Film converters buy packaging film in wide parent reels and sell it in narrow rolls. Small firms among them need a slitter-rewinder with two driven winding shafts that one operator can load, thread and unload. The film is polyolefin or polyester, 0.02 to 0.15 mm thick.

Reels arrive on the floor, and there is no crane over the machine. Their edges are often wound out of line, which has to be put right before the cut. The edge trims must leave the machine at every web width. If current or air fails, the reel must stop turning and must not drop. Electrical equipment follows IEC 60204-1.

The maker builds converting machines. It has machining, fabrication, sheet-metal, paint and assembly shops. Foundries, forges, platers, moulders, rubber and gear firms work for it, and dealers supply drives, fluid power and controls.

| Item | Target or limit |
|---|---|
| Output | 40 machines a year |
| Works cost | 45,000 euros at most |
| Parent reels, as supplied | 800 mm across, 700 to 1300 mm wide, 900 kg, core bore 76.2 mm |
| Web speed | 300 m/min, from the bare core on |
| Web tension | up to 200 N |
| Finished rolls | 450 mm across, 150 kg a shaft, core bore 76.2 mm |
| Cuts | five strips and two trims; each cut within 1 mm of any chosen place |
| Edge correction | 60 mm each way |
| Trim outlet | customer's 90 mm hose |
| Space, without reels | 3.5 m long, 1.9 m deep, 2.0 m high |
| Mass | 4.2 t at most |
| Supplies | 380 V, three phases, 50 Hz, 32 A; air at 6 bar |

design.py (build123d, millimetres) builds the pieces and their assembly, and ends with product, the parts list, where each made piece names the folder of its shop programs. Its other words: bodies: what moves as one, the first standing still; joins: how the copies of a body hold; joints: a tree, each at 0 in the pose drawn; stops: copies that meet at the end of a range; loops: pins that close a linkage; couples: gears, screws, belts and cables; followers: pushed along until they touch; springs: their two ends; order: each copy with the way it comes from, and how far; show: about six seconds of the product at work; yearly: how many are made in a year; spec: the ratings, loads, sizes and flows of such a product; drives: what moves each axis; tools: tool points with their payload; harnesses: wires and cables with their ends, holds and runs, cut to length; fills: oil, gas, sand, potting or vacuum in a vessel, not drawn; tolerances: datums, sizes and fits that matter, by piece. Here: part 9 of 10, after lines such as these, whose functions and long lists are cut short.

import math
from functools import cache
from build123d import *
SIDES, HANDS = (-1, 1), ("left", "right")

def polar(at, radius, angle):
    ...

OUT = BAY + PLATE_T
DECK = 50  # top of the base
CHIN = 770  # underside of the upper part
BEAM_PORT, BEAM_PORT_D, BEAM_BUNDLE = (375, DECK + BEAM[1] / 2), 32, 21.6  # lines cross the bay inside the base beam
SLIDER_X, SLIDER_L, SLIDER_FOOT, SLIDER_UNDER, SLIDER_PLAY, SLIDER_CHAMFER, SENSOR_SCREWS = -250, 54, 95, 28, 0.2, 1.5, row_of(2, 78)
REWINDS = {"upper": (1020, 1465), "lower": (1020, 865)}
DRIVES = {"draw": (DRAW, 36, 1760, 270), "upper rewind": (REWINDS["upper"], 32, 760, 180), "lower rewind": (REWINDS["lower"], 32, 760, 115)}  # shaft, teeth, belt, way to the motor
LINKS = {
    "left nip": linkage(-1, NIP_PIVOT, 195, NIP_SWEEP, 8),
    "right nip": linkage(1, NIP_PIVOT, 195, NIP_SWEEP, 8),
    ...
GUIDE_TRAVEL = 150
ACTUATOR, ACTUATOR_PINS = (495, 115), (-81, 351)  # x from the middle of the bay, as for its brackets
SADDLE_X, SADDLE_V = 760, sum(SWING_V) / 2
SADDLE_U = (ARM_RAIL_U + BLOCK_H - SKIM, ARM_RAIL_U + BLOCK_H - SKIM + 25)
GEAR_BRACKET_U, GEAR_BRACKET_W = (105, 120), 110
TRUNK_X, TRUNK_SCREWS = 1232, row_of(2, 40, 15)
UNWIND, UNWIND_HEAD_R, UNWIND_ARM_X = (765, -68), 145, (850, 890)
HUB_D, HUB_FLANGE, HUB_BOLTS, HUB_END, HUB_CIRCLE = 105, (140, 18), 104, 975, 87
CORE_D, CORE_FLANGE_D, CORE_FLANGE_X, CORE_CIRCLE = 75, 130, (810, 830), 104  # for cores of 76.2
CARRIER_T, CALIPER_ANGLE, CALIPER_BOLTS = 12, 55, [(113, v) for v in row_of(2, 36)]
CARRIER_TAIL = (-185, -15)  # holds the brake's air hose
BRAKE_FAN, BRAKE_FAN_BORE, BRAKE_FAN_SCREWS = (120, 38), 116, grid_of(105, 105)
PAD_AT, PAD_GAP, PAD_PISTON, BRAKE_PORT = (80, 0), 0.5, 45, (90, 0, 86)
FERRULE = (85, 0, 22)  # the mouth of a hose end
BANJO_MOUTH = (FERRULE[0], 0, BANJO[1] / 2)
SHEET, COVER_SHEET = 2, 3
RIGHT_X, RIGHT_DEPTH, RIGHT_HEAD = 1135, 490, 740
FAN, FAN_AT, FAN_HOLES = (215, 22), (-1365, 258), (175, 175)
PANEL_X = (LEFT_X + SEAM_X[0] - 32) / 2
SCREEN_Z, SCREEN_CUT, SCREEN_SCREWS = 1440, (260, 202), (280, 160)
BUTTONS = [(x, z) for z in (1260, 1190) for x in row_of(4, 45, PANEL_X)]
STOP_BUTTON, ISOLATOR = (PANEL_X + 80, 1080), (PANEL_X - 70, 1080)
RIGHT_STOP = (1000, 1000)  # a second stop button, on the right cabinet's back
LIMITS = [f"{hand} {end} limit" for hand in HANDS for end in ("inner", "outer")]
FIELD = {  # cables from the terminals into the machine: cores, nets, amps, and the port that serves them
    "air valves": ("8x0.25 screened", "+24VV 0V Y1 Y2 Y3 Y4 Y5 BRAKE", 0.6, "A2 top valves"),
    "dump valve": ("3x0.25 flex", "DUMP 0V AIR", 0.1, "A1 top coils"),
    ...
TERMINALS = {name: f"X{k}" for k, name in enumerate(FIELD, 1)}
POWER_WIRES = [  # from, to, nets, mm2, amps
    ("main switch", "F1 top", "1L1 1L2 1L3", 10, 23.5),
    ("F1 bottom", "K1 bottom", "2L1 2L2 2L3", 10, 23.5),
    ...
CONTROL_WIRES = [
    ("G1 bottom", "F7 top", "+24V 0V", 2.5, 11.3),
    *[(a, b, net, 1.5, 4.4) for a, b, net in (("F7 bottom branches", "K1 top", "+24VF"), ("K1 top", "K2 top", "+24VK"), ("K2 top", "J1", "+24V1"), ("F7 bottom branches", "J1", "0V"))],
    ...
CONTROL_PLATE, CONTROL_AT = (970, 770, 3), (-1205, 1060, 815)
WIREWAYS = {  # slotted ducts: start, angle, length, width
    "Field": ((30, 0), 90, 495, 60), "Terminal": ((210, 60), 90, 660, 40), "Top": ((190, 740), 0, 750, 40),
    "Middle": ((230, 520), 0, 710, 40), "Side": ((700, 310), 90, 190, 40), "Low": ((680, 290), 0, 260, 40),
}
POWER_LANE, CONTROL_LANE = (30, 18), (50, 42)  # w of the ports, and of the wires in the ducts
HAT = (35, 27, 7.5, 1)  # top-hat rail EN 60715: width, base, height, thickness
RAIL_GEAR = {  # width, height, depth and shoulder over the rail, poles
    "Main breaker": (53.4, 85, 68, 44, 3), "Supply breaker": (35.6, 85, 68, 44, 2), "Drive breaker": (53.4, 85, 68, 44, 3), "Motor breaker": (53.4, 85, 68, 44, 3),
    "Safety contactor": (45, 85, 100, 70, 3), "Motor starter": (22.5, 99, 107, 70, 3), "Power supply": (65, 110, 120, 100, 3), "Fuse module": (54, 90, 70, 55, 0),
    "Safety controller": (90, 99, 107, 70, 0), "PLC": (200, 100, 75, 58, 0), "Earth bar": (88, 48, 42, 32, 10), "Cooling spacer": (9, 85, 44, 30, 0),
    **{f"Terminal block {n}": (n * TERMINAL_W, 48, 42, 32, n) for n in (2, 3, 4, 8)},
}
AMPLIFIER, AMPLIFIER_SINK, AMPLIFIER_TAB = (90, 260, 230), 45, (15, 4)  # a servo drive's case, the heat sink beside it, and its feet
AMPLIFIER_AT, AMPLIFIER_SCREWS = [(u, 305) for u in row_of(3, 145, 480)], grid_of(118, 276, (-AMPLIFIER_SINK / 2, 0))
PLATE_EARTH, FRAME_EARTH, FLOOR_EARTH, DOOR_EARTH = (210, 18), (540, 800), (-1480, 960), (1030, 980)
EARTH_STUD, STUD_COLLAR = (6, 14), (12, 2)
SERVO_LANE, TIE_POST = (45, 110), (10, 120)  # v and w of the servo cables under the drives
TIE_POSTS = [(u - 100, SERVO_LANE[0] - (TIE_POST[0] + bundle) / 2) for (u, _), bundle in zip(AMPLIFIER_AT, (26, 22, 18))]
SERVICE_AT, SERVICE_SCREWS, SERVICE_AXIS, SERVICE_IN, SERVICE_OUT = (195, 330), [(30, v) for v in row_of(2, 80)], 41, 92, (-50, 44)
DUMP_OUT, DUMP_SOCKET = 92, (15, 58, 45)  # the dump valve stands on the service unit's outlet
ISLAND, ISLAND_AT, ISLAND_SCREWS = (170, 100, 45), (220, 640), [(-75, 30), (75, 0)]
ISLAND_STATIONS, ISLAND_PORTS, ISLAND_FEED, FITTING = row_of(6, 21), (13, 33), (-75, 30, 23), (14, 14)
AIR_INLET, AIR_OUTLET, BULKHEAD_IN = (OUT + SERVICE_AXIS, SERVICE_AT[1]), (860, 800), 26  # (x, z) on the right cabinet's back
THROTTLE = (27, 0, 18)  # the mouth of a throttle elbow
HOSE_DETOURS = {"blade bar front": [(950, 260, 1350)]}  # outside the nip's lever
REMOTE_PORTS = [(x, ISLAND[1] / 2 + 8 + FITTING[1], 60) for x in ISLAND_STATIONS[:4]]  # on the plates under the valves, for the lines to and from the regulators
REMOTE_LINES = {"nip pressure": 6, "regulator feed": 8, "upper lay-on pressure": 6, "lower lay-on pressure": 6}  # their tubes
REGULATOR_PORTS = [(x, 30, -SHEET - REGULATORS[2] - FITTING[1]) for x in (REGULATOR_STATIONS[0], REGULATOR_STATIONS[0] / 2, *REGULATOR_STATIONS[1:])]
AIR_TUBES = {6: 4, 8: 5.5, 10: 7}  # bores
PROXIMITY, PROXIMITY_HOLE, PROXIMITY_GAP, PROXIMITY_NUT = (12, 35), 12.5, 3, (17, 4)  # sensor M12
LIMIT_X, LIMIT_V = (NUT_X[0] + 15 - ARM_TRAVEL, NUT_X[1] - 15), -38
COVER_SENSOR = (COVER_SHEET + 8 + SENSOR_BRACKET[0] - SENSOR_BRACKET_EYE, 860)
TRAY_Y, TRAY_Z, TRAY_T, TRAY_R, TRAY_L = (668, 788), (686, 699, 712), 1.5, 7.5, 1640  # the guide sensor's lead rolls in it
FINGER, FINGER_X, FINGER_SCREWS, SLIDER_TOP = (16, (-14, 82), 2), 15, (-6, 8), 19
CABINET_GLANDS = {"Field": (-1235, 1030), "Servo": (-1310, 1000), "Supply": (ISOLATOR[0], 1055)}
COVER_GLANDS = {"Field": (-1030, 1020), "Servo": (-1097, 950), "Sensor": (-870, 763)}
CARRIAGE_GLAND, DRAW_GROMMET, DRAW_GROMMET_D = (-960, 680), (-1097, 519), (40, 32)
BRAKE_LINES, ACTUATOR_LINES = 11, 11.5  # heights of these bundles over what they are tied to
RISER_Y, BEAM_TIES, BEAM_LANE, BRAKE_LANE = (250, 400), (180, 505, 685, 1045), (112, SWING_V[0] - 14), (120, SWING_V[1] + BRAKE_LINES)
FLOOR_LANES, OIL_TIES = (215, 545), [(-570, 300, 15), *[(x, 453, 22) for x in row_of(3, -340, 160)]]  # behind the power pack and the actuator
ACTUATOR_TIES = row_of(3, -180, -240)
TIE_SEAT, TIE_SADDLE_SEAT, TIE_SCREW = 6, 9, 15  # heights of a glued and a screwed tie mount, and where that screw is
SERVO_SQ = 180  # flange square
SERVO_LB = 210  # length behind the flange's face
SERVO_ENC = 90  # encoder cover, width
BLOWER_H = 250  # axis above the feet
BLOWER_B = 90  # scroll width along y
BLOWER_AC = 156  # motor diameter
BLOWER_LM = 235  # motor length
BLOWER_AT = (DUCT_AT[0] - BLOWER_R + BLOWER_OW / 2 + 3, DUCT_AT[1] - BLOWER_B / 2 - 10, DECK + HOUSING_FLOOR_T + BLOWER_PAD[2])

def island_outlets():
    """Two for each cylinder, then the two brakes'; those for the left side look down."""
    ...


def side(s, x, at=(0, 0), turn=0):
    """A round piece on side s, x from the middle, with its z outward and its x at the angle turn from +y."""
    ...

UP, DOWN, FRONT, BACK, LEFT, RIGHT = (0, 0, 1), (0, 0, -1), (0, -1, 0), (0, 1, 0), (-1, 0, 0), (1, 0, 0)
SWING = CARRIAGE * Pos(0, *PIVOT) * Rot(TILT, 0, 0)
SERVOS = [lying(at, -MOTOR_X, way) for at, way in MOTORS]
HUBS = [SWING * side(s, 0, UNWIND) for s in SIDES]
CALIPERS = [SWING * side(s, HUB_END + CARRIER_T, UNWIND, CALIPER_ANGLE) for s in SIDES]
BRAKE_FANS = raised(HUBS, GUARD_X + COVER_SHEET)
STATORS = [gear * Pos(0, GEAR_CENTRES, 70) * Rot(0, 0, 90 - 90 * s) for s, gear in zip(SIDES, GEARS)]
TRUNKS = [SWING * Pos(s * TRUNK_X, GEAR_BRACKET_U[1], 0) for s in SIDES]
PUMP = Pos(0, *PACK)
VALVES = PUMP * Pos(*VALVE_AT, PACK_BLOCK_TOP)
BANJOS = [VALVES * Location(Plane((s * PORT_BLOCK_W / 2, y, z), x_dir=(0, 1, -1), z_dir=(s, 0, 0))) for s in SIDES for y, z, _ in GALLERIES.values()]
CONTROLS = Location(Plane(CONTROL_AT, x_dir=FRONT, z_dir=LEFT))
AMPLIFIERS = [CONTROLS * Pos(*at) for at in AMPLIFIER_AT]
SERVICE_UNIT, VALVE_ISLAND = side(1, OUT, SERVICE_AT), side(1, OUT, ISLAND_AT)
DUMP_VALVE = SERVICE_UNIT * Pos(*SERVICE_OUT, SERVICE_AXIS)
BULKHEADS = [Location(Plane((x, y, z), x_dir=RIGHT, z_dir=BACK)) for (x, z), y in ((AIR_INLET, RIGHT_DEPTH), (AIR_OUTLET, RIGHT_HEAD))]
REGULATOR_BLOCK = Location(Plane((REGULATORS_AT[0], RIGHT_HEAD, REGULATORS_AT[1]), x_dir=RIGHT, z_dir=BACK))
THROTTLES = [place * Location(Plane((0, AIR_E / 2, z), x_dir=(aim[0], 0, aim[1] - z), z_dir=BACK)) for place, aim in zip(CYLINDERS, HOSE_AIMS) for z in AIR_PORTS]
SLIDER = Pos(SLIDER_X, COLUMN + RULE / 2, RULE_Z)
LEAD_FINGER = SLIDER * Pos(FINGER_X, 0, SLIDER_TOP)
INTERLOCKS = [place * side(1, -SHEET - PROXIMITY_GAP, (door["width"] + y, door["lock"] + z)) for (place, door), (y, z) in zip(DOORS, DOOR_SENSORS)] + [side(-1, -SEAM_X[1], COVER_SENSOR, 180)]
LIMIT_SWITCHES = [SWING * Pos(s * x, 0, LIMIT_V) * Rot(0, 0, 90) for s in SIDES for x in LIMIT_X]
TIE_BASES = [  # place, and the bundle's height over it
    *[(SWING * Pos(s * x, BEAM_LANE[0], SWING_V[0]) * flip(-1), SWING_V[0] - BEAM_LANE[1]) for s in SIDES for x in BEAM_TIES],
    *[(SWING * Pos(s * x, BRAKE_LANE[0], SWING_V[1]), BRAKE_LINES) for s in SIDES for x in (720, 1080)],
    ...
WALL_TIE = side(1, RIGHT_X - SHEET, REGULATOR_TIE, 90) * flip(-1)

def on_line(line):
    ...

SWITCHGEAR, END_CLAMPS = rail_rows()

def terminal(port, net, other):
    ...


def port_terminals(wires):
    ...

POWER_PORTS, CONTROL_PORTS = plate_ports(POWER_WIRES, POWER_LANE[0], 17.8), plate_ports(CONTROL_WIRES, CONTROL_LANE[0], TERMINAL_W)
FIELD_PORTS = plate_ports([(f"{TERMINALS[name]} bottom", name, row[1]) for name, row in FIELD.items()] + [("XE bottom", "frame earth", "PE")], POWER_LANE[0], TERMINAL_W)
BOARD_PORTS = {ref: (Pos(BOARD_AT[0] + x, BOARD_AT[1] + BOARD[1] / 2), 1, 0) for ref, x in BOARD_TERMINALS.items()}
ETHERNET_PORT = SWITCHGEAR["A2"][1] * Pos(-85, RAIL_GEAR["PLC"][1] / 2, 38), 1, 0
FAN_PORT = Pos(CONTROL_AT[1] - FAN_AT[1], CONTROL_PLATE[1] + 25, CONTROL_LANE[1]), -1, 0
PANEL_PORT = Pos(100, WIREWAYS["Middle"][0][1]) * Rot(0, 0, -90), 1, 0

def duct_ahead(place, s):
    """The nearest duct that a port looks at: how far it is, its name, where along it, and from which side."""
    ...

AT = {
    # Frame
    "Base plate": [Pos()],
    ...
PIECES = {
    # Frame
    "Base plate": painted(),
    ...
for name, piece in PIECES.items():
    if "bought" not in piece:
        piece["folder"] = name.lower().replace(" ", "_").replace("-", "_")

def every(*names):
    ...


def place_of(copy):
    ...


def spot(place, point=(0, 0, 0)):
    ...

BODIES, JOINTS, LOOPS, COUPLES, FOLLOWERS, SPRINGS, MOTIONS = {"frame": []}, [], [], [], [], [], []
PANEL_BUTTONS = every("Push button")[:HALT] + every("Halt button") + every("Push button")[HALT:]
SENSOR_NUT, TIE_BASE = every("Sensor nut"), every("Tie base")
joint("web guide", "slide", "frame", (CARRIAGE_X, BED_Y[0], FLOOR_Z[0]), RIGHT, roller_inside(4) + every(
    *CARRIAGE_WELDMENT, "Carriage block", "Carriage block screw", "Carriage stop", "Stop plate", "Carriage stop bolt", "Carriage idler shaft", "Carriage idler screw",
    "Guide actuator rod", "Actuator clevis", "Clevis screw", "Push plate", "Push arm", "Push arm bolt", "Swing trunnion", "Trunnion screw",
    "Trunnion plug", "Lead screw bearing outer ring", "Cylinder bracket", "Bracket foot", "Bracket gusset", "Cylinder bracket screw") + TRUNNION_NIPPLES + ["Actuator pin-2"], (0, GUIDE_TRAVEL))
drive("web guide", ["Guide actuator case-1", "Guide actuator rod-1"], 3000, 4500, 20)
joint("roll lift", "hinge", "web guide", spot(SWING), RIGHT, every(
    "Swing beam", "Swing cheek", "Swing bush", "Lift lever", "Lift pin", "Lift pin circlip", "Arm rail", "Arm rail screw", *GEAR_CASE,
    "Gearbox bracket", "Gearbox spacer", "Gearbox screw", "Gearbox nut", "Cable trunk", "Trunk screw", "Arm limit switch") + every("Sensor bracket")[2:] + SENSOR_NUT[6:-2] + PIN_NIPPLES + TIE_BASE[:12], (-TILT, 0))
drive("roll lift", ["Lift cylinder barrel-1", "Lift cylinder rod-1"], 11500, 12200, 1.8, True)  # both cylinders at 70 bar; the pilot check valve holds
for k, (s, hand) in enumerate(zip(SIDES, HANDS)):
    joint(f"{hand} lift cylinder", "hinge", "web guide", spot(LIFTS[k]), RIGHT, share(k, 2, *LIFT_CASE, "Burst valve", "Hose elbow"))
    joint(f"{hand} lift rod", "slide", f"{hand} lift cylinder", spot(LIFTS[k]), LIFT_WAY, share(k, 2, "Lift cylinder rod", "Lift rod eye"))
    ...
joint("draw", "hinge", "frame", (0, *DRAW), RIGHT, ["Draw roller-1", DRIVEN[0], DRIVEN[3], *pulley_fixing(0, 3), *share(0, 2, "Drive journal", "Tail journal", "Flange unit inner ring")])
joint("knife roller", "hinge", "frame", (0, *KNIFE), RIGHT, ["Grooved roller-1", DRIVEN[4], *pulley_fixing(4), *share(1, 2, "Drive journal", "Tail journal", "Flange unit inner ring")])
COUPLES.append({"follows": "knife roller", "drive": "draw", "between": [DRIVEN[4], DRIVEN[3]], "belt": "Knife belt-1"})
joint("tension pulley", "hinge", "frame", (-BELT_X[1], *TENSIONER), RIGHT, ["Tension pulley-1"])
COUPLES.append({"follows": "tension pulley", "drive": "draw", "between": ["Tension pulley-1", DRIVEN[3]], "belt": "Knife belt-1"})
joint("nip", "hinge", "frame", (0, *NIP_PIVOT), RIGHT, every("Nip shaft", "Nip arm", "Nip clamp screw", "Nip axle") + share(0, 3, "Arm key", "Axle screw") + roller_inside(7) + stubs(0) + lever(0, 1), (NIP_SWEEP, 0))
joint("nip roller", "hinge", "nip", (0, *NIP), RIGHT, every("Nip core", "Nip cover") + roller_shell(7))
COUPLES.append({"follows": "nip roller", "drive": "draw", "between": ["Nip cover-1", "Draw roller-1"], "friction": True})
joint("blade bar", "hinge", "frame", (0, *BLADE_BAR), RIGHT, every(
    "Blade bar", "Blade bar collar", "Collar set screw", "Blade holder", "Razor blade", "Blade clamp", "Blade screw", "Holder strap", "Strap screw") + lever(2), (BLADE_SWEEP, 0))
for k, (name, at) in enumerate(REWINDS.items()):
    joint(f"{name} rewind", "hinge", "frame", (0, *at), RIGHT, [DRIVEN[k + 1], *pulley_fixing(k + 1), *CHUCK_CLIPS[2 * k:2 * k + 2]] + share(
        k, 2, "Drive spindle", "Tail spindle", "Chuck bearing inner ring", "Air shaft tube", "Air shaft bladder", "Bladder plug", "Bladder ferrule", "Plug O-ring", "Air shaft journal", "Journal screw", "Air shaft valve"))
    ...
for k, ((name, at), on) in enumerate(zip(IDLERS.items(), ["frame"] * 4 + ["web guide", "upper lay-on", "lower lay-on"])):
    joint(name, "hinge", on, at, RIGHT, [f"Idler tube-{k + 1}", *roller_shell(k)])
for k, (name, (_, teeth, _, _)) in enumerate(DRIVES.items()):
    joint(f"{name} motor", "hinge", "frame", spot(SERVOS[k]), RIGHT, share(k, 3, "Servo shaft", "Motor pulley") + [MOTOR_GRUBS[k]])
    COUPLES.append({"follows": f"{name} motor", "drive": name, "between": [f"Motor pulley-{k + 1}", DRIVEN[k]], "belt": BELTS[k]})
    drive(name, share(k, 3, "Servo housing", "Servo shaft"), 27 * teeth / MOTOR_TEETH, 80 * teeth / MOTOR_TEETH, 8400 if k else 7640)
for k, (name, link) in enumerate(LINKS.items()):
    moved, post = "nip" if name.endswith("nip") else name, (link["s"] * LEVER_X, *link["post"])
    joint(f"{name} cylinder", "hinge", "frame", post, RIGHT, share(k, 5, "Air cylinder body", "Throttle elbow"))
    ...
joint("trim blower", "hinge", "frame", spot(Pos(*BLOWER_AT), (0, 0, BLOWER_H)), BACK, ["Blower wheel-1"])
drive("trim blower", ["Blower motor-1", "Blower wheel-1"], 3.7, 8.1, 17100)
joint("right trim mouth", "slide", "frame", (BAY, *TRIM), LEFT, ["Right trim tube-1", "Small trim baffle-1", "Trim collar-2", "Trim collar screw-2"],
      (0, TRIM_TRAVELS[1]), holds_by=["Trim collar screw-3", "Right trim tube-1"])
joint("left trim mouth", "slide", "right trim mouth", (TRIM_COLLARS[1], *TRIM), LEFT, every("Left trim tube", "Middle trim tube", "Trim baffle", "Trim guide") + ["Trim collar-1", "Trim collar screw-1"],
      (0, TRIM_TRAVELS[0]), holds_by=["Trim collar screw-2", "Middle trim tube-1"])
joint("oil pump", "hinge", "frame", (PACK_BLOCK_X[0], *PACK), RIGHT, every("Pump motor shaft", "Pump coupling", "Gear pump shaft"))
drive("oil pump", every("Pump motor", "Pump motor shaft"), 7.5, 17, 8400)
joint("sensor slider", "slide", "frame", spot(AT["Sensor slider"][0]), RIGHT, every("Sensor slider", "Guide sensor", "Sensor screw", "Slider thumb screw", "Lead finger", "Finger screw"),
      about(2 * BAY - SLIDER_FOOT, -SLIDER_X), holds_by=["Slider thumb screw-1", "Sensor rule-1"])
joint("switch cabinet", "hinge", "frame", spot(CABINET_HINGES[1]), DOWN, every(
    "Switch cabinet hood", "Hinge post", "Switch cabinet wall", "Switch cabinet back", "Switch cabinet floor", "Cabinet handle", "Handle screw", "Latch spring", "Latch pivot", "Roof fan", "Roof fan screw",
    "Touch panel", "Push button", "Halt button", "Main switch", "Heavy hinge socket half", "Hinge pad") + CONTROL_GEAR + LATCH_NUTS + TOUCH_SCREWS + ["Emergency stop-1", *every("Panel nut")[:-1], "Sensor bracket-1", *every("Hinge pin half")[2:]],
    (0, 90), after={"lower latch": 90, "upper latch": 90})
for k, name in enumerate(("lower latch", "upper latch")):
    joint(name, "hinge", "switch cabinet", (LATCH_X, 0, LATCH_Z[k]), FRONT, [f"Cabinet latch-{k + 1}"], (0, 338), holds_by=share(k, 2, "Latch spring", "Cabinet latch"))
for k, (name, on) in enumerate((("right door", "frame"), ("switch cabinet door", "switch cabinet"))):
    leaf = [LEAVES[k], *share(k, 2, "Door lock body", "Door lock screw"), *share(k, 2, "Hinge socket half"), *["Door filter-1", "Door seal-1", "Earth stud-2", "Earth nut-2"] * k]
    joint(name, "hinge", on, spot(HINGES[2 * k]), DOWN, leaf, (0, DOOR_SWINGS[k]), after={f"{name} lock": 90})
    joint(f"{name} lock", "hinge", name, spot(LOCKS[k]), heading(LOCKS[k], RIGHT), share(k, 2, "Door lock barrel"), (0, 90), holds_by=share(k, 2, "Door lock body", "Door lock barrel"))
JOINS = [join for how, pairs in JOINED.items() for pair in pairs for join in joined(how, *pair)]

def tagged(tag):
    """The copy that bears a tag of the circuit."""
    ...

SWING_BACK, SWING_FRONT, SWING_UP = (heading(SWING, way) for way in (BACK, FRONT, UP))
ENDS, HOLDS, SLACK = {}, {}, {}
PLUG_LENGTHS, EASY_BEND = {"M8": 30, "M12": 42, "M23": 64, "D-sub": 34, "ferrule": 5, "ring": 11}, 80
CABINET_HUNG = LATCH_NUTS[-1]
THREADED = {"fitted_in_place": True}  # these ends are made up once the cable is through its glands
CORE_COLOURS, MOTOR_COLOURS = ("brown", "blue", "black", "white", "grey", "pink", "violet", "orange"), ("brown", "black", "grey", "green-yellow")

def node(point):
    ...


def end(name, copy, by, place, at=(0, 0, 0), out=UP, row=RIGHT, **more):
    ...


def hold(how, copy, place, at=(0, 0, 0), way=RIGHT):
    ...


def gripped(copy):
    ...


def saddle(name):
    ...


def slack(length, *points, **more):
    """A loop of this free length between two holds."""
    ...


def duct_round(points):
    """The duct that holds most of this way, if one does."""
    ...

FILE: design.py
def free_length(points, *stops):
    """The way through the points, less the plugs, and what it takes to turn into each stop."""
    length = 1 + 1.005 * sum(map(math.dist, points, points[1:]))
    for stop, (a, b) in zip(stops, (points[:2], points[:-3:-1])):
        turn = (Vector(b) - Vector(a)).get_angle(Vector(stop.get("out") or stop["along"]))
        turn = math.radians(turn if "out" in stop else min(turn, 180 - turn))
        length += EASY_BEND * (turn - math.sin(turn)) - PLUG_LENGTHS.get(stop.get("by", "tie").split()[0], 0)
    return math.ceil(length)


def run(names, stops, between, dressed, bundle):
    """Single wires are bent to shape; cables and hoses lie free, unless a duct holds them."""
    points = [stops[0].get("at"), *between, stops[1].get("at")]
    duct = all(points) and math.dist(points[0], points[-1]) > 100 and duct_round(points)
    if SLACK.keys() & between:
        length, more = SLACK[min(SLACK.keys() & between)]
    elif duct or dressed:
        length, more = 0, {"dressed": True} | ({"in": duct} if duct else {})
    else:
        length, more = free_length(points, *stops), {"cover": "ties"} if bundle else {}
    return {"via": [names[0], length, *between, names[1]], **more}


def harness(name, ways, wires=(), cables=(), dressed=False, after=CABINET_HUNG):
    """Ways that share a stretch are laid as one tree, with a breakout wherever they part."""
    ways = [[node(p) for p in way] for way in ways]
    points, near, holds, runs = {p for way in ways for p in way if not isinstance(p, str)} | set(HOLDS), {}, {}, []
    for a, b in (pair for way in ways for pair in zip(way, way[1:])):
        line = sorted((p for p in points if math.dist(a, p) + math.dist(p, b) < math.dist(a, b) + 1e-4), key=lambda p: math.dist(a, p)) if {a, b} <= points else [a, b]
        for p, q in zip(line, line[1:]):
            near.setdefault(p, {})[q] = near.setdefault(q, {})[p] = True

    def served(came, here):
        return (here in ENDS) + sum(served(here, p) for p in near[here] if p != came)

    def onward(came, here):
        return [p for p in near[here] if p != came and served(here, p)]

    def lay(start, path):
        while path[-1] not in HOLDS and len(onward(*path[-2:])) == 1:
            path += onward(*path[-2:])
        stop = here = path[-1]
        if here not in ENDS:
            stop = f"{'hold' if here in HOLDS else 'fork'} {len(holds) + 1}"
            came = path[-2] if path[-2] in points else ENDS[path[-2]]["at"]
            holds[stop] = HOLDS.get(here) or {"at": here, "along": [round(v, 4) for v in (Vector(here) - Vector(came)).normalized()]}
        runs.append(run((start, stop), [holds.get(p) or ENDS[p] for p in (start, stop)], path[1:-1], dressed, start in holds and served(*path[-2:]) > 1))
        for p in onward(*path[-2:]):
            lay(stop, [here, p])

    ends = [p for p in near if p in ENDS]
    lay(ends[0], [ends[0], *near[ends[0]]])
    return {"name": name, "after": after, "ends": {p: ENDS[p] for p in ends}, "holds": holds, "runs": runs, "wires": single_wires(wires), "cables": [*cables]}


def single_wires(wires):
    terminals = port_terminals(wires)

    def pin(port, net, other):
        return f"{port}.{terminals[port].index(terminal(port, net, other)) + 1}"

    def colour(net):
        return "green-yellow" if net == "PE" else "black" if wires is POWER_WIRES else "blue"

    return [[net, pin(a, net, b), pin(b, net, a), f"{mm2} mm2 {colour(net)}", amps] for a, b, names, mm2, amps in wires for net in names.split()]


def cable(kind, a, b, nets, amps):
    colours = MOTOR_COLOURS if nets.endswith(" PE") else CORE_COLOURS
    return {"kind": f"{kind} cable", "from": a, "to": b, "cores": [[net, str(n + 1), str(n + 1), colours[n], 0 if net == "PE" else amps] for n, net in enumerate(nets.split())]}


def hose(d, a, b):
    return {"kind": f"black PU hose {d}x{AIR_TUBES[d]}", "d": d, "from": a, "to": b}


def within(place, *points):
    return [spot(place, point) for point in points]


def duct_point(port, lane, back=0):
    """Where a port's wires join the bundle in the duct before it."""
    _, name, x, _ = duct_ahead(*port[:2])
    return spot(CONTROLS * on_line(WIREWAYS[name]), (round(x - back, -1), 0, lane))


def port_end(name, port, by="ferrule"):
    place, s, pitch = port
    return end(name, tagged(name.split()[0]), by, CONTROLS * place, out=(0, s, 0), **(THREADED | {"pitch": round(pitch, 2)} if pitch else {}))


def panel_ways(ports, lane, last=None):
    """The last port of a row leaves the bundle with its neighbour."""
    ducts = [within(CONTROLS * on_line(line), (-line[3] / 2, 0, lane), (line[2] + line[3] / 2, 0, lane)) for line in WIREWAYS.values()]
    return [[port_end(name, port), duct_point(port, lane, RAIL_GEAR["Motor starter"][0] * (name == last))] for name, port in ports.items()] + ducts


def power_harnesses():
    lane, (u, v), switch = POWER_LANE[1], WIREWAYS["Terminal"][0], Pos(*CABINET_GLANDS["Supply"], ISOLATOR[1])
    level, over = PANEL_PORT[0].position.Y, spot(CONTROLS.inverse() * switch)
    feed = end("main switch", "Switch block-1", "ferrule", switch, (0, 0, 33), pitch=15, after=CABINET_HUNG)
    ways = [
        [feed, *within(CONTROLS, (over[0], 470, over[2]), (75, level, over[2]), (75, level, lane)), duct_point(PANEL_PORT, lane)],
        [end("plate earth", "Earth screw-1", "ring M6", CONTROLS, (*PLATE_EARTH, 0), BACK, UP), *within(CONTROLS, (u, v + 10, lane))],
    ]
    mains = end("mains", "Supply gland-1", "open", place_of("Supply gland-1"), (0, 0, 32), DOWN, body="switch cabinet")
    supply = [mains, gripped("Supply gland-1"), end("main switch in", "Switch block-1", "ferrule", switch, (0, 0, -33), DOWN, pitch=15)]
    ways += panel_ways(POWER_PORTS, lane, "Q4 bottom")
    for k in (1, 2, 3):  # the rails are wired on the bench, before the drives go on
        ENDS[f"T{k} top"]["after"] = every("Servo drive screw")[-1]
    floor, door = (end(f"{name} earth", copy, "ring M6", place_of(copy), (0, 0, STUD_COLLAR[1]), RIGHT, UP) for name, copy in zip(("floor", "door"), every("Earth stud")))
    return [
        harness("Supply", [supply], cables=[cable("4x10", supply[0], supply[-1], "L1 L2 L3 PE", 22)]),
        harness("Power", ways, POWER_WIRES, dressed=True, after="Earth screw-1"),
        harness("Door earth", [[floor, *slack(380, (-1480, 1000, 790), (-1475, 985, 850), (-1505, 1005, 900)), door]], [(floor, door, "PE", 4, 0)]),
    ]


def control_harnesses():
    lane, level, middle = CONTROL_LANE[1], PANEL_PORT[0].position.Y, sum(z for _, z in BUTTONS) / len(BUTTONS)
    x, y = STOP_BUTTON[0], CONTROL_AT[1] - 40  # the bundle behind the operator's panel
    ENDS.update({ref: {"board": "Guide board-1", "ref": ref} for ref in BOARD_PORTS})
    ways = panel_ways(CONTROL_PORTS, lane) + [[ref, duct_point(port, lane)] for ref, port in BOARD_PORTS.items()]
    screen, low = place_of("Touch panel-1"), WIREWAYS["Low"]
    ways += [
        [port_end("A2 top ethernet", ETHERNET_PORT, "RJ45"), duct_point(ETHERNET_PORT, lane, 25)],
        [end("fan", "Roof fan-1", "lead", CONTROLS * FAN_PORT[0], (0, 0, CONTROL_AT[0] - FAN_AT[0] - 79 - lane), DOWN), spot(CONTROLS * FAN_PORT[0]), duct_point(FAN_PORT, lane)],
        [sensor_end("switch cabinet door", "Interlock switch-2"), (CONTROL_AT[0] - lane, *spot(INTERLOCKS[1])[1:]), spot(CONTROLS * on_line(low), (low[2], 0, lane))],
        [duct_point(PANEL_PORT, lane), spot(CONTROLS, (40, level, lane)), (x, y, CONTROL_AT[2] + level)],
        [end("screen", "Touch panel-1", "pluggable 5.08 2", screen, (x - PANEL_X, -40, -60), FRONT), (x, y, SCREEN_Z - 60)],
        [end("screen ethernet", "Touch panel-1", "RJ45", screen, (x - PANEL_X, -40, 0), FRONT), (x, y, SCREEN_Z), (x, y, STOP_BUTTON[1]), button_end("stop", "Emergency stop-1")],
        [(BUTTONS[0][0], y, middle), (x, y, middle), (BUTTONS[-1][0], y, middle)],
        *[[button_end(f"S{k}", PANEL_BUTTONS[k - 1]), (u, y, z), (u, y, middle)] for k, (u, z) in enumerate(BUTTONS, 1)],
    ]
    found = [harness("Control", ways, CONTROL_WIRES, [patch_lead("A2 top ethernet", "screen ethernet")], dressed=True)]
    plc, top = CONTROLS * SWITCHGEAR["A2"][1] * Pos(-85, 20), AMPLIFIER[1] / 2
    way = [end("A2 bus", "PLC-1", "RJ45", plc, (0, 0, HAT[2] + RAIL_GEAR["PLC"][2])), spot(plc, (0, 0, 150)), spot(AMPLIFIERS[-1], (90, top + 60, 150))]
    for k in (3, 2, 1):  # the motion bus goes from drive to drive
        first, second = ([end(f"T{k} bus {n}", f"Servo drive-{k}", "RJ45", AMPLIFIERS[k - 1], (u, top, 150), BACK, keyed="marked IN and OUT"), spot(AMPLIFIERS[k - 1], (u, top + 60, 150))] for n, u in (("in", 15), ("out", -15)))
        found.append(harness(f"Bus {k}", [way + first[::-1]], cables=[patch_lead(way[0], first[0])], dressed=True))
        way = second
    return found


def patch_lead(a, b):
    return {"kind": "Cat6 patch cable", "d": 5.5, "from": a, "to": b}


def sensor_end(name, copy):
    return end(name, copy, "lead", place_of(copy), (0, 0, -PROXIMITY[1]), DOWN)


def button_end(name, copy):
    return end(name, copy, "ferrule", place_of(copy), (0, 0, -45), DOWN, pitch=4.5)


def hinge_loop(name, length):
    """From the switch cabinet's floor, under the hinge, into the drive cover."""
    return [gripped(f"{name} gland-1"), *slack(length, *[(*glands[name], CHIN - length / 3) for glands in (CABINET_GLANDS, COVER_GLANDS)], cover="braid"), gripped(f"{name} gland-2")]


def servo_harness():
    (v, w), cables = SERVO_LANE, []
    ties = [hold("tie", f"Tie post-{k}", CONTROLS, (u, v, w)) for k, (u, _) in enumerate(TIE_POSTS, 1)]
    ways = [[*ties[::-1], spot(CONTROLS, (110, v, w)), *hinge_loop("Servo", 540)]]
    approaches = ([(900, 850), (600, 865), (DRAW_GROMMET[1], 790), (DRAW_GROMMET[1], 730)], [(910, 850), (750, 950), (735, 1150)], [(930, 830)])
    for k, (name, out, approach) in enumerate(zip(DRIVES, (LEFT, BACK, LEFT), approaches), 1):
        lines = (("power", "4x2.5 screened", f"T{k}U T{k}V T{k}W PE", 12, "ferrule", -18, -0.55 * SERVO_LB),
                 ("encoder", "8x0.25 screened", " ".join(f"E{k}{net}" for net in ("VCC", "GND", "D+", "D-", "C+", "C-", "B+", "B-")), 0.2, "D-sub 9", 25, 0.45 * SERVO_ENC - SERVO_LB))
        for s, (line, kind, nets, amps, by, u, z) in zip(SIDES, lines):
            socket = Vector((0, SERVO_SQ / 2 + 27, z) if out == BACK else (-27, SERVO_SQ / 2 + 16, z))
            more = THREADED | ({"pitch": 10} if by == "ferrule" else {"keyed": "marked with the motor's name"})
            near = end(f"T{k} {line}", f"Servo drive-{k}", by, AMPLIFIERS[k - 1], (u, -AMPLIFIER[1] / 2, w), FRONT, **more)
            far = end(f"{name} {line}", f"Servo housing-{k}", f"M23 {len(nets.split())}", SERVOS[k - 1], socket, out, UP, keyed="by its length", **THREADED)
            ways += [[near, spot(CONTROLS, (AMPLIFIER_AT[k - 1][0] + u - 15, v + 35, w)), ties[k - 1]],
                     [ways[0][-1], *[(DRAW_GROMMET[0] - 6 * s, *at) for at in approach], spot(SERVOS[k - 1], socket + Vector(out) * 95), far]]
            cables.append(cable(kind, near, far, nets, amps))
    return harness("Servo", ways, cables=cables)


def island_end(n, name):
    x, y, z = island_outlets()[n]
    return end(f"valve for {name}", "Valve island-1", "fitting", VALVE_ISLAND, (x, y, z), (0, math.copysign(1, y), 0))


def cylinder_hoses(k, first, last):
    """The ways and the two hoses of a cylinder, which are tied into the bundle from the first saddle to the last."""
    ways, hoses = [], []
    for n, port in enumerate(("rear", "front"), 2 * k):
        far = end(f"{[*LINKS][k]} {port}", f"Throttle elbow-{n + 1}", "fitting", THROTTLES[n], THROTTLE, RIGHT, UP)
        near = island_end(n, far)
        ways += [[near, saddle(first)], [saddle(last), *HOSE_DETOURS.get(far, []), spot(THROTTLES[n] * Pos(70, 0), THROTTLE), far]]
        hoses.append(hose(8, near, far))
    return ways, hoses


def regulator_harness():
    """The island feeds the regulators, and each of them feeds its valves."""
    tie = hold("tie", TIE_BASE[-1], WALL_TIE, (0, 0, TIE_SEAT + 8))
    low, high = spot(VALVE_ISLAND, (0, 190, 130)), spot(REGULATOR_BLOCK, (40, 110, -190))
    ways, hoses = [], []
    for (name, d), port, mouth in zip(REMOTE_LINES.items(), REMOTE_PORTS, REGULATOR_PORTS):
        near = end(f"island {name}", "Valve island-1", "fitting", VALVE_ISLAND, port, BACK)
        far = end(name, "Regulator block-1", "fitting", REGULATOR_BLOCK, mouth, DOWN)
        ways.append([near, low, (RIGHT_X - 80, 350, 950), tie, high, far])
        hoses.append(hose(d, near, far))
    return harness("Regulators", ways, cables=hoses)


def air_harnesses():
    laid = [cylinder_hoses(k, "island", last) for k, last in enumerate(("island", "top", "top", "island"), 1)]
    trunk = [saddle(name) for name in ("island", "middle", "top")]
    feed = (ISLAND_FEED[0], -ISLAND[1] / 2 - FITTING[1], ISLAND_FEED[2])
    mains = {
        "Air supply": [end("air inlet", "Air inlet-1", "fitting", BULKHEADS[0], (0, 0, -BULKHEAD_IN), DOWN),
                       end("service in", "Air service unit-1", "fitting", SERVICE_UNIT, (SERVICE_IN, 0, SERVICE_AXIS), RIGHT, UP)],
        "Island feed": [end("dump valve out", "Dump valve-1", "fitting", DUMP_VALVE, (0, DUMP_OUT, 0), BACK), end("island in", "Valve island-1", "fitting", VALVE_ISLAND, feed, FRONT)],
    }
    found = [harness(name, [way], cables=[hose(10, way[0], way[-1])]) for name, way in mains.items()]
    return found + [harness("Cylinders", [trunk] + [way for ways, _ in laid for way in ways], cables=[line for _, hoses in laid for line in hoses])]


def oil_harness(k):
    """A lift cylinder's two hoses hang in loops that follow the carriage, and are tied to the deck on their way to the port block."""
    ties, ways, hoses = within(Pos(0, 0, DECK), *(OIL_TIES[:1], OIL_TIES[1:])[k]), [], []
    for n, port, length in zip((2 * k, 2 * k + 1), ("rear", "front"), ((440, 585), (500, 600))[k]):
        near = end(f"{HANDS[k]} lift {port}", f"Hose elbow-{n + 1}", "fitting", AT["Hose elbow"][n], FERRULE, RIGHT, UP)
        far = end(f"valve for {near}", f"Valve hose banjo-{n + 1}", "fitting", BANJOS[n], BANJO_MOUTH, RIGHT, UP)
        x, y, z = ENDS[near]["at"]
        over = [(-310, 430, 90 + 10 * n), (-340, 340, 90 + 10 * n)] if k else [(-455, 290 + 20 * n, 100 + 15 * n)]
        ways.append([near, *slack(length, (x + (-85, 130)[k], (y + ties[0][1]) / 2, z / 2 + 40)), *ties, *over, far])
        hoses.append({"kind": "black hydraulic hose 16x8", "d": 16, "from": near, "to": far})
    return harness(f"{HANDS[k].capitalize()} lift", ways, cables=hoses, after=every("Pump screw")[-1])


def trunk_ties(k):
    return [hold("tie", f"Cable trunk-{k + 1}", TRUNKS[k], (0, SHEET + 1 + bundle / 2, v), UP) for v, bundle in ((90, 17), (250, (21, 10)[k]))]

def unwind_ways(k, s):
    """One half of the swing frame: along the beam, up the trunk, and on to the arm's motor, limits and brake."""
    def at(*points):
        return within(SWING, *[(s * x, u, v) for x, u, v in points])

    hand, lane, top = HANDS[k], GEAR_BRACKET_U[1] + 13, (sum(SADDLE_U) / 2, SADDLE_V + 140 + BRAKE_LINES)
    tail = Vector(HUB_END + CARRIER_T + 4, UNWIND[0] + CARRIER_TAIL[0] - 6, UNWIND[1] + CARRIER_TAIL[1] - 7)
    slope = (tail - Vector(tail.X, *top)).normalized()
    low, high = trunk_ties(k)
    hold("tie", f"Brake carrier-{k + 1}", SWING, (s * tail.X, tail.Y, tail.Z), slope)
    motor = end(f"{hand} arm", f"Gear motor stator-{k + 1}", "M12 power 4", STATORS[k], (74, s * 46, 70), (0, s, 0), keyed="by its length", **THREADED)
    brake = end(f"{hand} brake", f"Brake caliper-{k + 1}", "fitting", CALIPERS[k], BRAKE_PORT)
    fan = end(f"{hand} brake fan", f"Brake fan-{k + 1}", "spade 2.8", BRAKE_FANS[k], (-BRAKE_FAN[0] / 2, -40 * s, 16), LEFT, UP, pitch=8, **THREADED)
    lead = [*at((TRUNK_X + 15, 180, 150)), spot(STATORS[k], (74, s * 145, 70))]
    bend = slack(500, *at((660, *BRAKE_LANE), (615, 156, 206), (660, *top)))
    ways = [
        [*at((0, *BEAM_LANE), (BEAM_TIES[-1], *BEAM_LANE), (1130, 118, -88), (TRUNK_X - 20, lane, -75), (TRUNK_X, lane, -20)), low, high],
        [*([low, *lead] if k else [high, *slack(335, *lead)]), motor],
        [high, *at((TRUNK_X - 15, lane, 300), (TRUNK_X - 55, lane, 300), (1140, 122, 215), (1080, *BRAKE_LANE)), *bend,
         *at((tail.X - 25, *top), (tail.X, top[0] + 50, top[1] + 3), tail - slope * 120, tail + slope * 40, (1050, 640, -100), (1115, 720, 10)), spot(CALIPERS[k] * Pos(0, 0, 46), BRAKE_PORT), brake],
        [*at(tail, (1000, 610, -120), (1070, 625, -130)), fan],
    ]
    for n, (x, tie) in enumerate(zip(LIMIT_X, (BEAM_TIES[2 - k], BEAM_TIES[-1])), 2 * k):
        plug = end(LIMITS[n], f"Arm limit switch-{n + 1}", "M8 3", LIMIT_SWITCHES[n], (0, 0, -PROXIMITY[1]), DOWN, BACK, exit=SWING_BACK, keyed="by its length", **THREADED)
        if plug == "left outer limit":  # it lies before the beam's first tie
            ways.append([plug, *slack(350, *at((x + 5, 70, -90), (1185, 122, -95), (TRUNK_X, lane, -55))), low])
        else:
            ways.append([plug, *slack(157, *at((0.7 * x + 0.3 * tie, 80, -82))), *at((tie, *BEAM_LANE))])
    if k:  # the roll turns both chucks, so one sensor counts its turns
        plug = end("roll pulses", "Pulse sensor-1", "M8 3", place_of("Pulse sensor-1"), (0, 0, -PROXIMITY[1]), DOWN, BACK, exit=SWING_FRONT, keyed="by its length", **THREADED)
        ways.append([plug, *at(tail + (-35, 0, 20), tail - slope * 120)])
    return ways


def guide_sensor_way():
    (x, y), floor = COVER_GLANDS["Sensor"], TRAY_Z[0] + TRAY_T + 8.5
    tie = hold("tie", "Lead finger-1", LEAD_FINGER, (0, FINGER[1][1] - 11, -2.5))
    plug = end("guide sensor", "Guide sensor-1", "M8 3", SLIDER, (-20, 4, -SLIDER_UNDER - 12), LEFT, UP, exit=(0, *polar((0, 0), 1, 30)), keyed="by its length", **THREADED)
    bend = slack(900, (280, tie[1], floor), (320, (tie[1] + y) / 2, floor), (280, y, floor))
    return [plug, *slack(122, *within(SLIDER, (-38, 29, -26), (-38, 38, 4), (-18, 60, SLIDER_TOP))), tie, *bend, (x, y, floor), gripped("Sensor gland-1"), (x, y - 25, 815), (x - 20, 590, 810), (x - 10, 570, 850), saddle("rear")]


def machine_harness():
    ways = [[port_end(name, port), spot(CONTROLS * port[0], (0, k - 80, 0)), gripped("Field gland-1")] for k, (name, port) in enumerate(FIELD_PORTS.items())]
    bushes = [hold("by", copy, place_of(copy), (0, 0, -6), UP) for copy in every("Port bush")]
    for copy, (place, height) in zip(TIE_BASE, TIE_BASES):
        hold("tie", copy, place, (0, 0, height))
    pack, socket = spot(TIE_BASES[-1][0], (0, 0, TIE_BASES[-1][1])), (BLOWER_AC / 4, BLOWER_B + 30 + 0.35 * BLOWER_LM, BLOWER_H + 0.62 * BLOWER_AC)
    ways += [
        [*hinge_loop("Field", 480), (COVER_GLANDS["Field"][0], 980, 850), (-860, 740, 865),
         *map(saddle, ("rear", "front", "nip", "blower", "foot")), (-890, 310, 180), (-895, 365, 105), bushes[0], *slack(math.dist(*bushes) + 1, (0, *BEAM_PORT), cover="ties"), bushes[1],
         (895, 380, 105), (885, 395, 185), *map(saddle, ("low", "riser", "shelf"))],
        [end("frame earth", "Earth screw-2", "ring M6", side(-1, OUT, FRAME_EARTH), out=FRONT, row=UP), saddle("rear")],
        [sensor_end("drive cover", "Interlock switch-3"), (-900, *COVER_SENSOR), saddle("cover"), saddle("front")],
        [end("blower", "Blower motor-1", "M12 power 4", Pos(*BLOWER_AT), socket, RIGHT, UP, keyed="by its length", **THREADED), spot(Pos(*BLOWER_AT) * Pos(110, 0), socket), (-930, RISER_Y[0], 360), saddle("blower")],
        [saddle("foot"), (-870, 190, 170), (-850, 170, 115), (-750, 170, 110), (-680, *pack[1:]), pack],
        [end("pump", "Pump motor-1", "M12 power 4", PUMP, (-541, 50, 90), BACK, keyed="by its length", **THREADED), (-541, 235, 215), (-541, 235, 110), pack],
        *[[end(name, "Lift valve stack-1", "mould", VALVES, (-14, 62 * s, 129), LEFT, UP), spot(VALVES, (-65, 62 * s, 125)), (-490 + 5 * s, pack[1], 250), (-520 + 5 * s, pack[1], 90), pack]
          for s, name in zip(SIDES, ("lift up", "lift down"))],
        [end("guide actuator", "Guide actuator case-1", "lead", place_of("Guide actuator case-1"), (255, 0, 78), RIGHT, UP), (212, ACTUATOR[0] + 15, ACTUATOR[1] + 75), (205, FLOOR_LANES[1], 145),
         (110, FLOOR_LANES[1], DECK + 2 * ACTUATOR_LINES), *[(x, FLOOR_LANES[1], DECK + ACTUATOR_LINES) for x in ACTUATOR_TIES], (-640, FLOOR_LANES[1], DECK + ACTUATOR_LINES), (-745, 440, 108), (-745, 220, 108), (-850, 185, 115), (-870, 200, 170), saddle("foot")],
        [end("guide feedback", "Guide actuator case-1", "lead", place_of("Guide actuator case-1"), (205, 0, 112), RIGHT, UP), (200, ACTUATOR[0] + 40, ACTUATOR[1] + 100), (205, FLOOR_LANES[1], 145)],
        guide_sensor_way(),
        [saddle("nip"), (-880, 265, 690), (CARRIAGE_GLAND[0], 330, CARRIAGE_GLAND[1]), gripped("Carriage gland-1"),
         *slack(560, (-1010, 710, 690), (-1230, 740, 670), cover="braid"), trunk_ties(0)[1]],
        *[way for k, s in enumerate(SIDES) for way in unwind_ways(k, s)],
        *[[island_end(10 + k, f"{hand} brake"), saddle("low")] for k, hand in enumerate(HANDS)],
        [end("air valves", "Valve island-1", "M12 8", VALVE_ISLAND, (ISLAND[0] / 2, -25, 23), RIGHT, UP, **THREADED), spot(VALVE_ISLAND, (185, -60, 35)), saddle("low")],
        [end("dump valve", "Dump valve-1", "M8 3", DUMP_VALVE, DUMP_SOCKET, RIGHT, UP, keyed="by its length", **THREADED), spot(DUMP_VALVE * Pos(200, -15, -25), DUMP_SOCKET), saddle("low")],
        [end("fill feed", "Valve island-1", "fitting", VALVE_ISLAND, (ISLAND[0] / 2 + FITTING[1], *ISLAND_FEED[1:]), RIGHT, UP), saddle("shelf"),
         end("fill coupler", "Fill coupler-1", "fitting", BULKHEADS[1], (0, 0, -BULKHEAD_IN), DOWN)],
        [sensor_end("right door", "Interlock switch-1"), (900, *spot(INTERLOCKS[0])[1:]), saddle("riser")],
        [button_end("right stop", "Emergency stop-2"), (RIGHT_STOP[0], 630, RIGHT_STOP[1] - 15), (RIGHT_STOP[0] - 30, 590, 820), saddle("shelf")],
    ]
    nip_ways, hoses = cylinder_hoses(0, "low", "nip")
    cables = [cable(kind, f"{TERMINALS[name]} bottom", name, nets, amps) for name, (kind, nets, amps, _) in FIELD.items()]
    hoses += [hose(6, f"valve for {hand} brake", f"{hand} brake") for hand in HANDS] + [hose(8, "fill feed", "fill coupler")]
    return harness("Machine", ways + nip_ways, [("XE bottom", "frame earth", "PE", 10, 0)], cables + hoses)


HARNESSES = [*power_harnesses(), *control_harnesses(), servo_harness(), machine_harness(), *air_harnesses(), regulator_harness(), oil_harness(0), oil_harness(1)]
RUNNING = {name: 720 * way for name, way in {
    "left unwind": -0.2, "right unwind": -0.2, "carriage idler": 1, "guide idler": -1, "middle idler": 1, "front idler": -1, "draw": -0.9, "lower idler": 1, "exit idler": 1,
    "upper idler": -1, "upper lay-on roller": -1.1, "lower lay-on roller": -1.1, "upper rewind": 0.9, "lower rewind": 0.9, "trim blower": 2}.items()}

product = {
    "name": "Dual-shaft centre winding slitter",
    "yearly": 40,
    "pieces": PIECES,
    "bodies": BODIES,
    "joins": JOINS,
    "joints": JOINTS,
    "stops": [
        {"joint": "web guide", "at": 0, "between": ["Carriage stop-1", "Buffer-1"]},
        {"joint": "web guide", "at": GUIDE_TRAVEL, "between": ["Carriage stop-2", "Buffer-2"]},
        {"joint": "switch cabinet", "at": 90, "between": ["Switch cabinet hood-1", "Swing stop-1"]},
    ],
    "loops": LOOPS,
    "couples": COUPLES,
    "followers": FOLLOWERS,
    "springs": SPRINGS,
    "drives": MOTIONS,
    "tools": [{"on": f"Core chuck-{k + 1}", "at": spot(hub, (0, 0, CORE_FLANGE_X[0] - 30)), "payload_kg": 500} for k, hub in enumerate(HUBS)]
    + [{"on": f"Air shaft tube-{k + 1}", "at": (0, *at), "payload_kg": 175} for k, at in enumerate(REWINDS.values())],
    # Mains, 380 V, three phases, 23.5 A: a 4x10 cable, the main switch, breaker F1 (C32), and the safety contactors K1 and K2 in series.
    #   Draw and rewind servos, 4.4 kW each: breakers F2 to F4, drives T1 to T3, screened 4x2.5 and encoder cables (harness Servo).
    #   Oil pump and trim blower 1.1 kW, both arm motors 0.37 kW: breaker F5, starters Q1 to Q4, 4x1 cables (harness Machine, as all field cables).
    # 24 V, 11 A: supply G1, fed through F6 ahead of the contactors; the electronic fuse F7 parts it into six branches.
    #   1, 4.4 A, through a contact of K1 and one of K2: the guide board; edge sensor on J3 (3x0.25), actuator on J2 (2x1.5), the PLC's commands on J4.
    #   2, 1.3 A: PLC A2. In: seven buttons, four arm limits, the roll's pulses (3x0.25), the guide's place and end switches (4x0.25). Out: starters, two brake fans (2x0.25).
    #      HALT is a break contact: the machine runs only while that input is live.
    #   3, 3 A: safety controller A1. Two stop buttons and three guard interlocks, two channels each, drop K1, K2, the drives' torque, the dump valve,
    #      and +24VV, which feeds the valve island (8x0.25) and the PLC's outputs to it and to the two lift solenoids (2x0.75). Loss of air does the same; S1 resets it.
    #   4, 0.5 A: touch panel.  5, 0.9 A: roof fan.  6, 1.2 A: the drives' logic.
    # Air, 6 bar: inlet, hand valve and filter regulator, dump valve, valve island; tube 8 to five cylinders and the fill coupler, tube 6 to both brakes.
    #   The nip's two valves and each lay-on's take their air through a regulator with a gauge, set from outside while the machine winds.
    #   Without air or current the nip goes slack, pilot checks hold the razors and the lay-ons, and the reservoir puts both brakes full on.
    # Oil, 70 bar, 3.7 l/min: power pack, valve stack, two hoses to each lift cylinder, a burst valve in each rod-side port. The lift ends with the cylinders' stroke, against the relief valve.
    #   Lowering has its own relief at 25 bar: that opens the pilot check under a full roll, and cannot jack the machine up on a roll that has landed.
    "harnesses": HARNESSES,
    "fills": [{"in": "Oil tank-1", "of": "mineral oil", "litres": 5}],
    "tolerances": {"together": [["Base plate", f"{hand.capitalize()} side plate"] for hand in HANDS]},  # dowelled once the rollers are in line
